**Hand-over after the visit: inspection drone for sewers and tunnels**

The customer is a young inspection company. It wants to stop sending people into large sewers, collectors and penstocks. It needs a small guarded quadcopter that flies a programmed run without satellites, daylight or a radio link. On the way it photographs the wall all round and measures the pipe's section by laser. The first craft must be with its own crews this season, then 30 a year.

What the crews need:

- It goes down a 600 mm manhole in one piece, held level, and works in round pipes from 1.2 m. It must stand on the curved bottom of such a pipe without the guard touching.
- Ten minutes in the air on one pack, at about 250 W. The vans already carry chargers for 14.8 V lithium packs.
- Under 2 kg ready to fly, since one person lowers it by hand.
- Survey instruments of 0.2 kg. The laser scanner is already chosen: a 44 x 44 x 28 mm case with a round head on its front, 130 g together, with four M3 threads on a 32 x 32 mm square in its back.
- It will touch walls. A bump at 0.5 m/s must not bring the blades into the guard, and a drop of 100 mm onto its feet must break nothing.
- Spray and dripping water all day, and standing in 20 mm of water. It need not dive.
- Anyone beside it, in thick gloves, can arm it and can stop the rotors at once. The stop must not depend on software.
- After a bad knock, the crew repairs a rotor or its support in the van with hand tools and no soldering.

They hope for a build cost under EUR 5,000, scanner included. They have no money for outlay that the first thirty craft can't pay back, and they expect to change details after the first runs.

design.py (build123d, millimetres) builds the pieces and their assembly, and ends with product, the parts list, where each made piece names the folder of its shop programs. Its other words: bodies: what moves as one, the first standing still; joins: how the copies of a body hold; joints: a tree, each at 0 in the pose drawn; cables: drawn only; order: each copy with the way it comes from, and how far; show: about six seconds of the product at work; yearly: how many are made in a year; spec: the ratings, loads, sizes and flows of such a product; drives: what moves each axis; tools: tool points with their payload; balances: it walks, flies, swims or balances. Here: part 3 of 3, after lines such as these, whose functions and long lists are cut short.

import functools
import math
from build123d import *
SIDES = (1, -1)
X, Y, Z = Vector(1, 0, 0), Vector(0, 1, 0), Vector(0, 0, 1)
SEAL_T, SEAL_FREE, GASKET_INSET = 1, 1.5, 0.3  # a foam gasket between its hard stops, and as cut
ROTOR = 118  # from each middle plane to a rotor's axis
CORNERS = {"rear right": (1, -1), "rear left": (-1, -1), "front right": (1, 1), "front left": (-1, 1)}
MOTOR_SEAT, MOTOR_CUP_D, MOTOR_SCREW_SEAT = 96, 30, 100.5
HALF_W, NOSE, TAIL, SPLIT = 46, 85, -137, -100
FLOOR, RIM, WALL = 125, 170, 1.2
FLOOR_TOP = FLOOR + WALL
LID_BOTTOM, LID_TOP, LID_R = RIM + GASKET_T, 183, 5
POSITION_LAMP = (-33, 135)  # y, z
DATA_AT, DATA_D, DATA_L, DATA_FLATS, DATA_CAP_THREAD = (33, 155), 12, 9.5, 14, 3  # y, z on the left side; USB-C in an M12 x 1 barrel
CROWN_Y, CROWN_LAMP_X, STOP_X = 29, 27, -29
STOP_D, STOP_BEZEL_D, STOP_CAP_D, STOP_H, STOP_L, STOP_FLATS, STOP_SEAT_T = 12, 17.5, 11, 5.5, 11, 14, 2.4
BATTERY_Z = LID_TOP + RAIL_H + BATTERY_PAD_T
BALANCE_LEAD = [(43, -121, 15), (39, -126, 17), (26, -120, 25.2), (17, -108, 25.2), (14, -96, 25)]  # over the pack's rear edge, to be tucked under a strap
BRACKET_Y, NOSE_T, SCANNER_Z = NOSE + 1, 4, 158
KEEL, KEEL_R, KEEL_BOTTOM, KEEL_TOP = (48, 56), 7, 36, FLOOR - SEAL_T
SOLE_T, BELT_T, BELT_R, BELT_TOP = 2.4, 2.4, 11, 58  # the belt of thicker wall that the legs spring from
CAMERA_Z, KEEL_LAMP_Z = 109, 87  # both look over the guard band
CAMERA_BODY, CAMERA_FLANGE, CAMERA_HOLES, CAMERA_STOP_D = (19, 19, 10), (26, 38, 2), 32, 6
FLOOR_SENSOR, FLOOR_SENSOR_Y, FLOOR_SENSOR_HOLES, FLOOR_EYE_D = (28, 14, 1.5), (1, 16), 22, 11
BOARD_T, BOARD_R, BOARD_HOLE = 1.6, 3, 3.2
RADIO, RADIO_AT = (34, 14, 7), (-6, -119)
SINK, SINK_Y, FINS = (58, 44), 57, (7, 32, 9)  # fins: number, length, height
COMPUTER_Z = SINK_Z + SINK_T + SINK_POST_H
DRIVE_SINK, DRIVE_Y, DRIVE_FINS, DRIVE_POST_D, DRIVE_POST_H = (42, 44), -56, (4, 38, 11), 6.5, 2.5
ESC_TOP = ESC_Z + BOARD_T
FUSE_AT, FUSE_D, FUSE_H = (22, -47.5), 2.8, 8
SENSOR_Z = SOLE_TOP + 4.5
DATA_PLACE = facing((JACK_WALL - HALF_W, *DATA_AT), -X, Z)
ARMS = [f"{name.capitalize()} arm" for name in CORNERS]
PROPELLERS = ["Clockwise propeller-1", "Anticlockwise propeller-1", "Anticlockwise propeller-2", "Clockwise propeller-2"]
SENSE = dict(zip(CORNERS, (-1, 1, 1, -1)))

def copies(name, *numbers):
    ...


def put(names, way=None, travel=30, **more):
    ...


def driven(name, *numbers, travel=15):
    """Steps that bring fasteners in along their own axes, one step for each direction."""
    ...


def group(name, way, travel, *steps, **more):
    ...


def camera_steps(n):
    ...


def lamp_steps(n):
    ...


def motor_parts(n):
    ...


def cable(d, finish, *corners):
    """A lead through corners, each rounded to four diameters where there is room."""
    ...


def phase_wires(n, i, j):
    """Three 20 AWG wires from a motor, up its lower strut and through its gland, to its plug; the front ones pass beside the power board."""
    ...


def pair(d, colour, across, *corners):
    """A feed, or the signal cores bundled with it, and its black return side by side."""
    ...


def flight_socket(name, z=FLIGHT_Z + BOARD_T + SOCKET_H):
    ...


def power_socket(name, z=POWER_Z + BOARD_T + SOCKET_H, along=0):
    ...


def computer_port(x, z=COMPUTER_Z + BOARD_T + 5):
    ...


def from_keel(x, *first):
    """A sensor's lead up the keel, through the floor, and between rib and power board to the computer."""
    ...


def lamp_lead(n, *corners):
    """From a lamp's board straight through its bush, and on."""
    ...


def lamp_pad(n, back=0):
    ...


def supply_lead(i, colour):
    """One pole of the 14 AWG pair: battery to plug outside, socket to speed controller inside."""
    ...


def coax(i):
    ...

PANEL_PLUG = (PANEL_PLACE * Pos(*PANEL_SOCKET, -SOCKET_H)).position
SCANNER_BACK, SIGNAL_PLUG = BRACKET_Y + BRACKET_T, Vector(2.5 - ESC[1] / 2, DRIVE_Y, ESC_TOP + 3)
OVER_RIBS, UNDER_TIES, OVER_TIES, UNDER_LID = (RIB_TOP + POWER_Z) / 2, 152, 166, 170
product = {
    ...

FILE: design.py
    # Rails
    #   14.8 V  battery, T plug (the isolator), 14 AWG pair, speed controller: 17 A hovering, 60 A at the current limit
    #   14.8 V  7 A fuse on the speed controller's pad, 20 AWG pair, power board: 2 A, in four branches with a fuse each
    #     0.75 A  a 5 V converter of its own for flight board, radio and position lamps, so that no fault outside the hull stops the flight
    #     2 A     a 5 V 3 A converter: computer with cameras and floor sensors
    #     1.5 A   a 1 A constant-current driver, dimmed by the flight board: two strings of three lamps, 0.5 A each
    #     0.5 A   the scanner, 0.2 A
    #   3.3 V   regulator on the flight board, 0.2 A: microcontroller, inertial unit, barometer, stop latch and its timer
    # No two sockets of a board take the same plug.
    # Motors: one 31 A channel of the speed controller each, three 20 AWG wires and a keyed plug; no brakes, encoders or fans.
    #   The plug is put on at the bench, once the wires are through the strut: a corner is changed whole, by three screws and that plug.
    # Sensors: scanner, cameras, rangefinder and flow camera each have a lead to the computer, which steers the flight board by a serial lead.
    #   The floor lamp lights the flow camera's view. The capped USB socket reads the survey out, and loads computer and flight board.
    # Stop: a closed loop runs through the stop button on the lid and the radio's kill contact. A press, a broken lead, a pulled plug or a
    #   power-up clears a latch on the flight board, which shuts the gate of the four throttle lines without the microcontroller.
    #   Only the arm button sets it again, and only while the microcontroller says ready. A timer without software then holds the gate shut for 5 s more,
    #   while the hand leaves the rear rotors. The microcontroller also dims the lamps while the rotors, which cool them, stand.
    # Water: keel, hull, tail cap and lid are one room, shut against spray by foam gaskets, boots, bushes and bedded windows and sockets, and it breathes
    #   by the vent membrane. The keel's lowest opening is its bonded floor window, 35 above the feet. All boards are coated. It is not made to dive.
    # A lead of several signal cores is drawn as one strand beside its return; the small plugs at its ends, and the spare length of the lid's leads, are left out
    "cables": [
        *[wire for n, corner in enumerate(CORNERS.values()) for wire in phase_wires(n, *corner)],
        *supply_lead(1, "red"), *supply_lead(-1, "black"), coax(1), coax(-1),
        cable(2, "black", *(Vector(*p) + Z * BATTERY_Z for p in BALANCE_LEAD)),
        cable(1.6, "red", (*FUSE_AT, ESC_TOP + FUSE_H), (*FUSE_AT, OVER_TIES), power_socket("battery", OVER_TIES, -2), power_socket("battery", along=-2)),
        cable(1.6, "black", (21, DRIVE_Y - 7, ESC_TOP), (21, DRIVE_Y - 7, UNDER_LID), power_socket("battery", UNDER_LID, 2), power_socket("battery", along=2)),
        *pair(1.2, "red", Y, power_socket("flight"), power_socket("flight", UNDER_LID), flight_socket("power", UNDER_LID), flight_socket("power")),
        *pair(1.4, "red", Y, power_socket("computer"), power_socket("computer", 162), computer_port(16, 162), computer_port(16)),
        *pair(1.2, "grey", X, flight_socket("computer"), flight_socket("computer", 168.5), computer_port(5, 168.5), computer_port(5)),
        *pair(1.2, "grey", X, flight_socket("speed controller"), flight_socket("speed controller", UNDER_LID), (SIGNAL_PLUG.X, -45, UNDER_LID), (SIGNAL_PLUG.X, -45, 148), SIGNAL_PLUG + Z * 7, SIGNAL_PLUG),
        *pair(1.2, "grey", X, flight_socket("panel"), flight_socket("panel", UNDER_LID), (0, -70, UNDER_LID), (PANEL_PLUG.X, -105, PANEL_PLUG.Z), PANEL_PLUG),
        *pair(1.2, "red", Y, flight_socket("radio"), flight_socket("radio", UNDER_LID), (-29, -70, UNDER_LID), (RADIO_AT[0], -112, UNDER_TIES), (RADIO_AT[0], -116, FLOOR_TOP + RADIO[2])),
        *pair(0.8, "red", X, (STOP_X, CROWN_Y, LID_TOP - STOP_L - 3), (STOP_X, CROWN_Y, 164), (-21, 26, 164), (-15, 22, 168), flight_socket("stop", 168), flight_socket("stop")),
        *pair(1.2, "red", Y, power_socket("scanner"), power_socket("scanner", 160), (-20, 40, 160), (-14, 50, OVER_TIES), (-10, 60, OVER_TIES), (-2, 72, SCANNER_Z), (-2, SCANNER_BACK, SCANNER_Z)),
        cable(2, "grey", (2, SCANNER_BACK, SCANNER_Z), (2, SINK_Y + 14, SCANNER_Z), (2, SINK_Y + 14, COMPUTER_Z + BOARD_T + 6)),
        *pair(1.2, "grey", Y, (DATA_PLACE * Pos(0, 0, -7)).position, (-27, *DATA_AT), computer_port(-14, DATA_AT[1]), computer_port(-14)),
        *pair(0.8, "grey", X, (0, CROWN_Y, LID_TOP + SEAL_T - CAMERA_BODY[2]), (0, CROWN_Y, 164), computer_port(-4, UNDER_TIES), computer_port(-4)),
        *lamp_lead(0, lamp_pad(0, 20), (10, 46, UNDER_TIES), (10, 30, UNDER_TIES), (-21, 27, UNDER_TIES), (-26, 15, 162), power_socket("nose lamps", 162, 2), power_socket("nose lamps", along=2)),
        *lamp_lead(1, lamp_pad(1, 20), (-29, 28, 148.5), (-26, 22, 151), (-25, 8, 157), power_socket("nose lamps", 157, -2), power_socket("nose lamps", along=-2)),
        *[wire for k, (n, x) in enumerate(((2, 3), (4, 0), (3, -3))) for wire in lamp_lead(
            n, lamp_pad(n, 20), (x, -6, CAMERA_Z - 8), (x, -6, OVER_RIBS), (x, -30.5 + 2.5 * k, OVER_RIBS), (-27, -30.5 + 2.5 * k, OVER_TIES - 3 * k),
            power_socket("keel lamps", OVER_TIES - 3 * k, 4 - 4 * k), power_socket("keel lamps", along=4 - 4 * k))],
        *lamp_lead(5, lamp_pad(5, 15), (10, 12, UNDER_LID + 1), power_socket("crown lamp", UNDER_LID + 1), power_socket("crown lamp")),
        *[wire for i in SIDES for wire in pair(0.8, "white", Y, (i * (HALF_W - WALL - 5), *POSITION_LAMP), (i * 35, *POSITION_LAMP), (28 + i, -30, POSITION_LAMP[1]), (25.5, -26 + 1.5 * i, 162 - 1.5 * i),
                                               (26, 0, 162 - 1.5 * i), power_socket("position lamps", 162 - 1.5 * i, -i), power_socket("position lamps", along=-i))],
        *[wire for i in SIDES for wire in from_keel(i * 4.4, (i * (KEEL[0] / 2 + SEAL_T - CAMERA_BODY[2]), 5, CAMERA_Z), (i * 4.4, 5, CAMERA_Z))],
        *from_keel(0, (0, KEEL[1] / 2 + SEAL_T - CAMERA_BODY[2], CAMERA_Z), (0, 5, CAMERA_Z)),
        *[wire for i, y in zip(SIDES, FLOOR_SENSOR_Y) for wire in from_keel(i * 2.2, (0, y, SENSOR_Z + FLOOR_SENSOR[2] + 3), (0, y, BELT_TOP), (i * 2.2, 5, KEEL_LAMP_Z))],
    ],
    "order": [
        put("Hull-1"), *driven("Hull insert"), *driven("Scanner bush"), put("Green lamp-1", -X, 12), put("Red lamp-1", X, 12),
        put("Data socket-1", X, 15), put("Data nut-1", -X, 12),
        *group("nose", Y, 20, put("Scanner bracket-1"), *driven("Bracket insert"), *driven("Wing insert"), put(["Scanner-1", "Scanner head-1"], Y, 15), *driven("Scanner screw", travel=25),
               *lamp_steps(1), *lamp_steps(2)),
        *driven("Bracket screw"),
        put("Sink gasket-1", Z, 70), put("Heat sink-1", Z, 70), *driven("Sink screw"), put("Thermal pad-1", Z, 50), put("Computer-1", Z, 50), *driven("Computer screw"),
        put("Drive gasket-1", Z, 70), put("Drive sink-1", Z, 70), *driven("Drive screw"), put("Drive pad-1", Z, 50),
        *group("drive", None, 0, put("Speed controller-1"), put(["Feed fuse-1", *copies("Phase socket", 1, 2, 3, 4)], Z, 10), path=[[0, 0, 10], [-5, 0, 0], [0, 0, 40]]), *driven("Lock nut"),
        *group("keel", -Z, 20, put("Keel-1"), *driven("Keel insert"), *driven("Small insert"),
               put("Flow camera-1", path=[[0, 0, 10], [0, -12, 0], [0, 0, 85]]), put("Rangefinder-1", Z, 95), *driven("Sensor screw"), put("Floor window-1", -Z, 15),
               *[step for n in (1, 2, 3) for step in camera_steps(n) + lamp_steps(n + 2)], put(copies("Foot", 1, 2, 3, 4), -Z, 10), put("Keel gasket-1", Z, 10)),
        *driven("Keel screw"),
        put("Power board-1", Z, 40), *driven("Spacer"), *group("flight controller", Z, 20, put("Flight board-1"), put(copies("Grommet", 1, 2, 3, 4), Z, 10)), *driven("Stack screw"),
        put(copies("Cross tie", 1, 2), Z, 25), put("Tail gasket-1", -Y, 15),
        *group("tail", -Y, 25, put("Tail cap-1"), *driven("Cap insert"), put("Radio-1", Z, 50), put(["Vent-1", "Lamp boot-1", *copies("Button boot")], Y, 10),
               *group("panel", None, 0, put("Panel board-1"), *driven("Panel nut"), put(["Arm button-1", "Mode button-1", "Status lamp-1"], -Y, 15), path=[[0, 3.3, 0], [0, 0, -7], [0, 45, 0]]),
               *driven("Panel screw"), put("Battery socket-1", Y, 50), *driven("Socket screw"),
               *[step for n, i in enumerate(SIDES, 1) for step in (put(f"Antenna jack-{n}", path=[[-15 * i, 0, 0], [0, 45, 0]]), put(f"Jack nut-{n}", X * i, 12))]),
        *driven("Cap screw"),
        *[step for n, (name, (i, _)) in enumerate(CORNERS.items(), 1)
          for step in group(f"{name} corner", X * i, 30, put(f"{ARMS[n - 1]}-1"), put(motor_parts(n), -Z, 20), *driven("Motor screw", *range(4 * n - 3, 4 * n + 1)))],
        *driven("Tie screw"), *driven("Arm screw"), *driven("Phase bush", travel=7), put(copies("Phase plug", 1, 2, 3, 4), Z, 30),
        put(["Rear brace-1", "Front brace-1"], -Z, 100), *driven("Rear brace screw"), *driven("Front brace screw"),
        put("Rear hoop-1", -Z, 90), put("Front hoop-1", -Z, 90), *driven("Hoop screw", travel=12),
        put(copies("Hoop clip", 1, 2), -Z, 30), *driven("Clip screw"),
        *group("lid", Z, 30, put("Lid-1"), *driven("Lid insert"), put("Lid gasket-1", -Z, 10), *camera_steps(4), *lamp_steps(6), put("Stop button-1", Z, 25), put("Stop nut-1", -Z, 15)),
        *driven("Lid screw"),
        put(copies("Battery pad", 1, 2), Z, 10), put("Battery-1", Z, 20), put(copies("Battery strap", 1, 2), in_place="threaded"),
        put("Antenna-1", X, 15), put("Antenna-2", -X, 15), put("Data cap-1", -X, 10),
        put(PROPELLERS, -Z, 40), put(copies("Propeller nut", 1, 2, 3, 4), -Z, 15), put("Battery plug-1", -Y, 15),
    ],
    "show": [
        {"move": {f"{name} rotor": sense * 360 for name, sense in SENSE.items()}, "seconds": 1.2},
        {"light": True, "seconds": 0.6},
        {"move": {f"{name} rotor": sense * 1800 for name, sense in SENSE.items()}, "seconds": 1.6, "steady": True},
        {"move": {f"{name} rotor": sense * (2880 + 360 * sense) for name, sense in SENSE.items()}, "seconds": 1.2, "steady": True},
        {"move": {f"{name} rotor": sense * (4320 + 360 * sense) for name, sense in SENSE.items()}, "seconds": 1.6, "steady": True},
    ],
    "spec": {
        "size": [470, 470, None],
        "grams": 1650,
        "volts": 14.8, "watts": 250, "run_hours": 0.17,
        "loads": [{"on": f"{name}-1", "newtons": 10, "way": [0, 0, 1], "at": [i * ROTOR, j * ROTOR, MOTOR_SEAT]} for name, (i, j) in zip(ARMS, CORNERS.values())],
    },
}
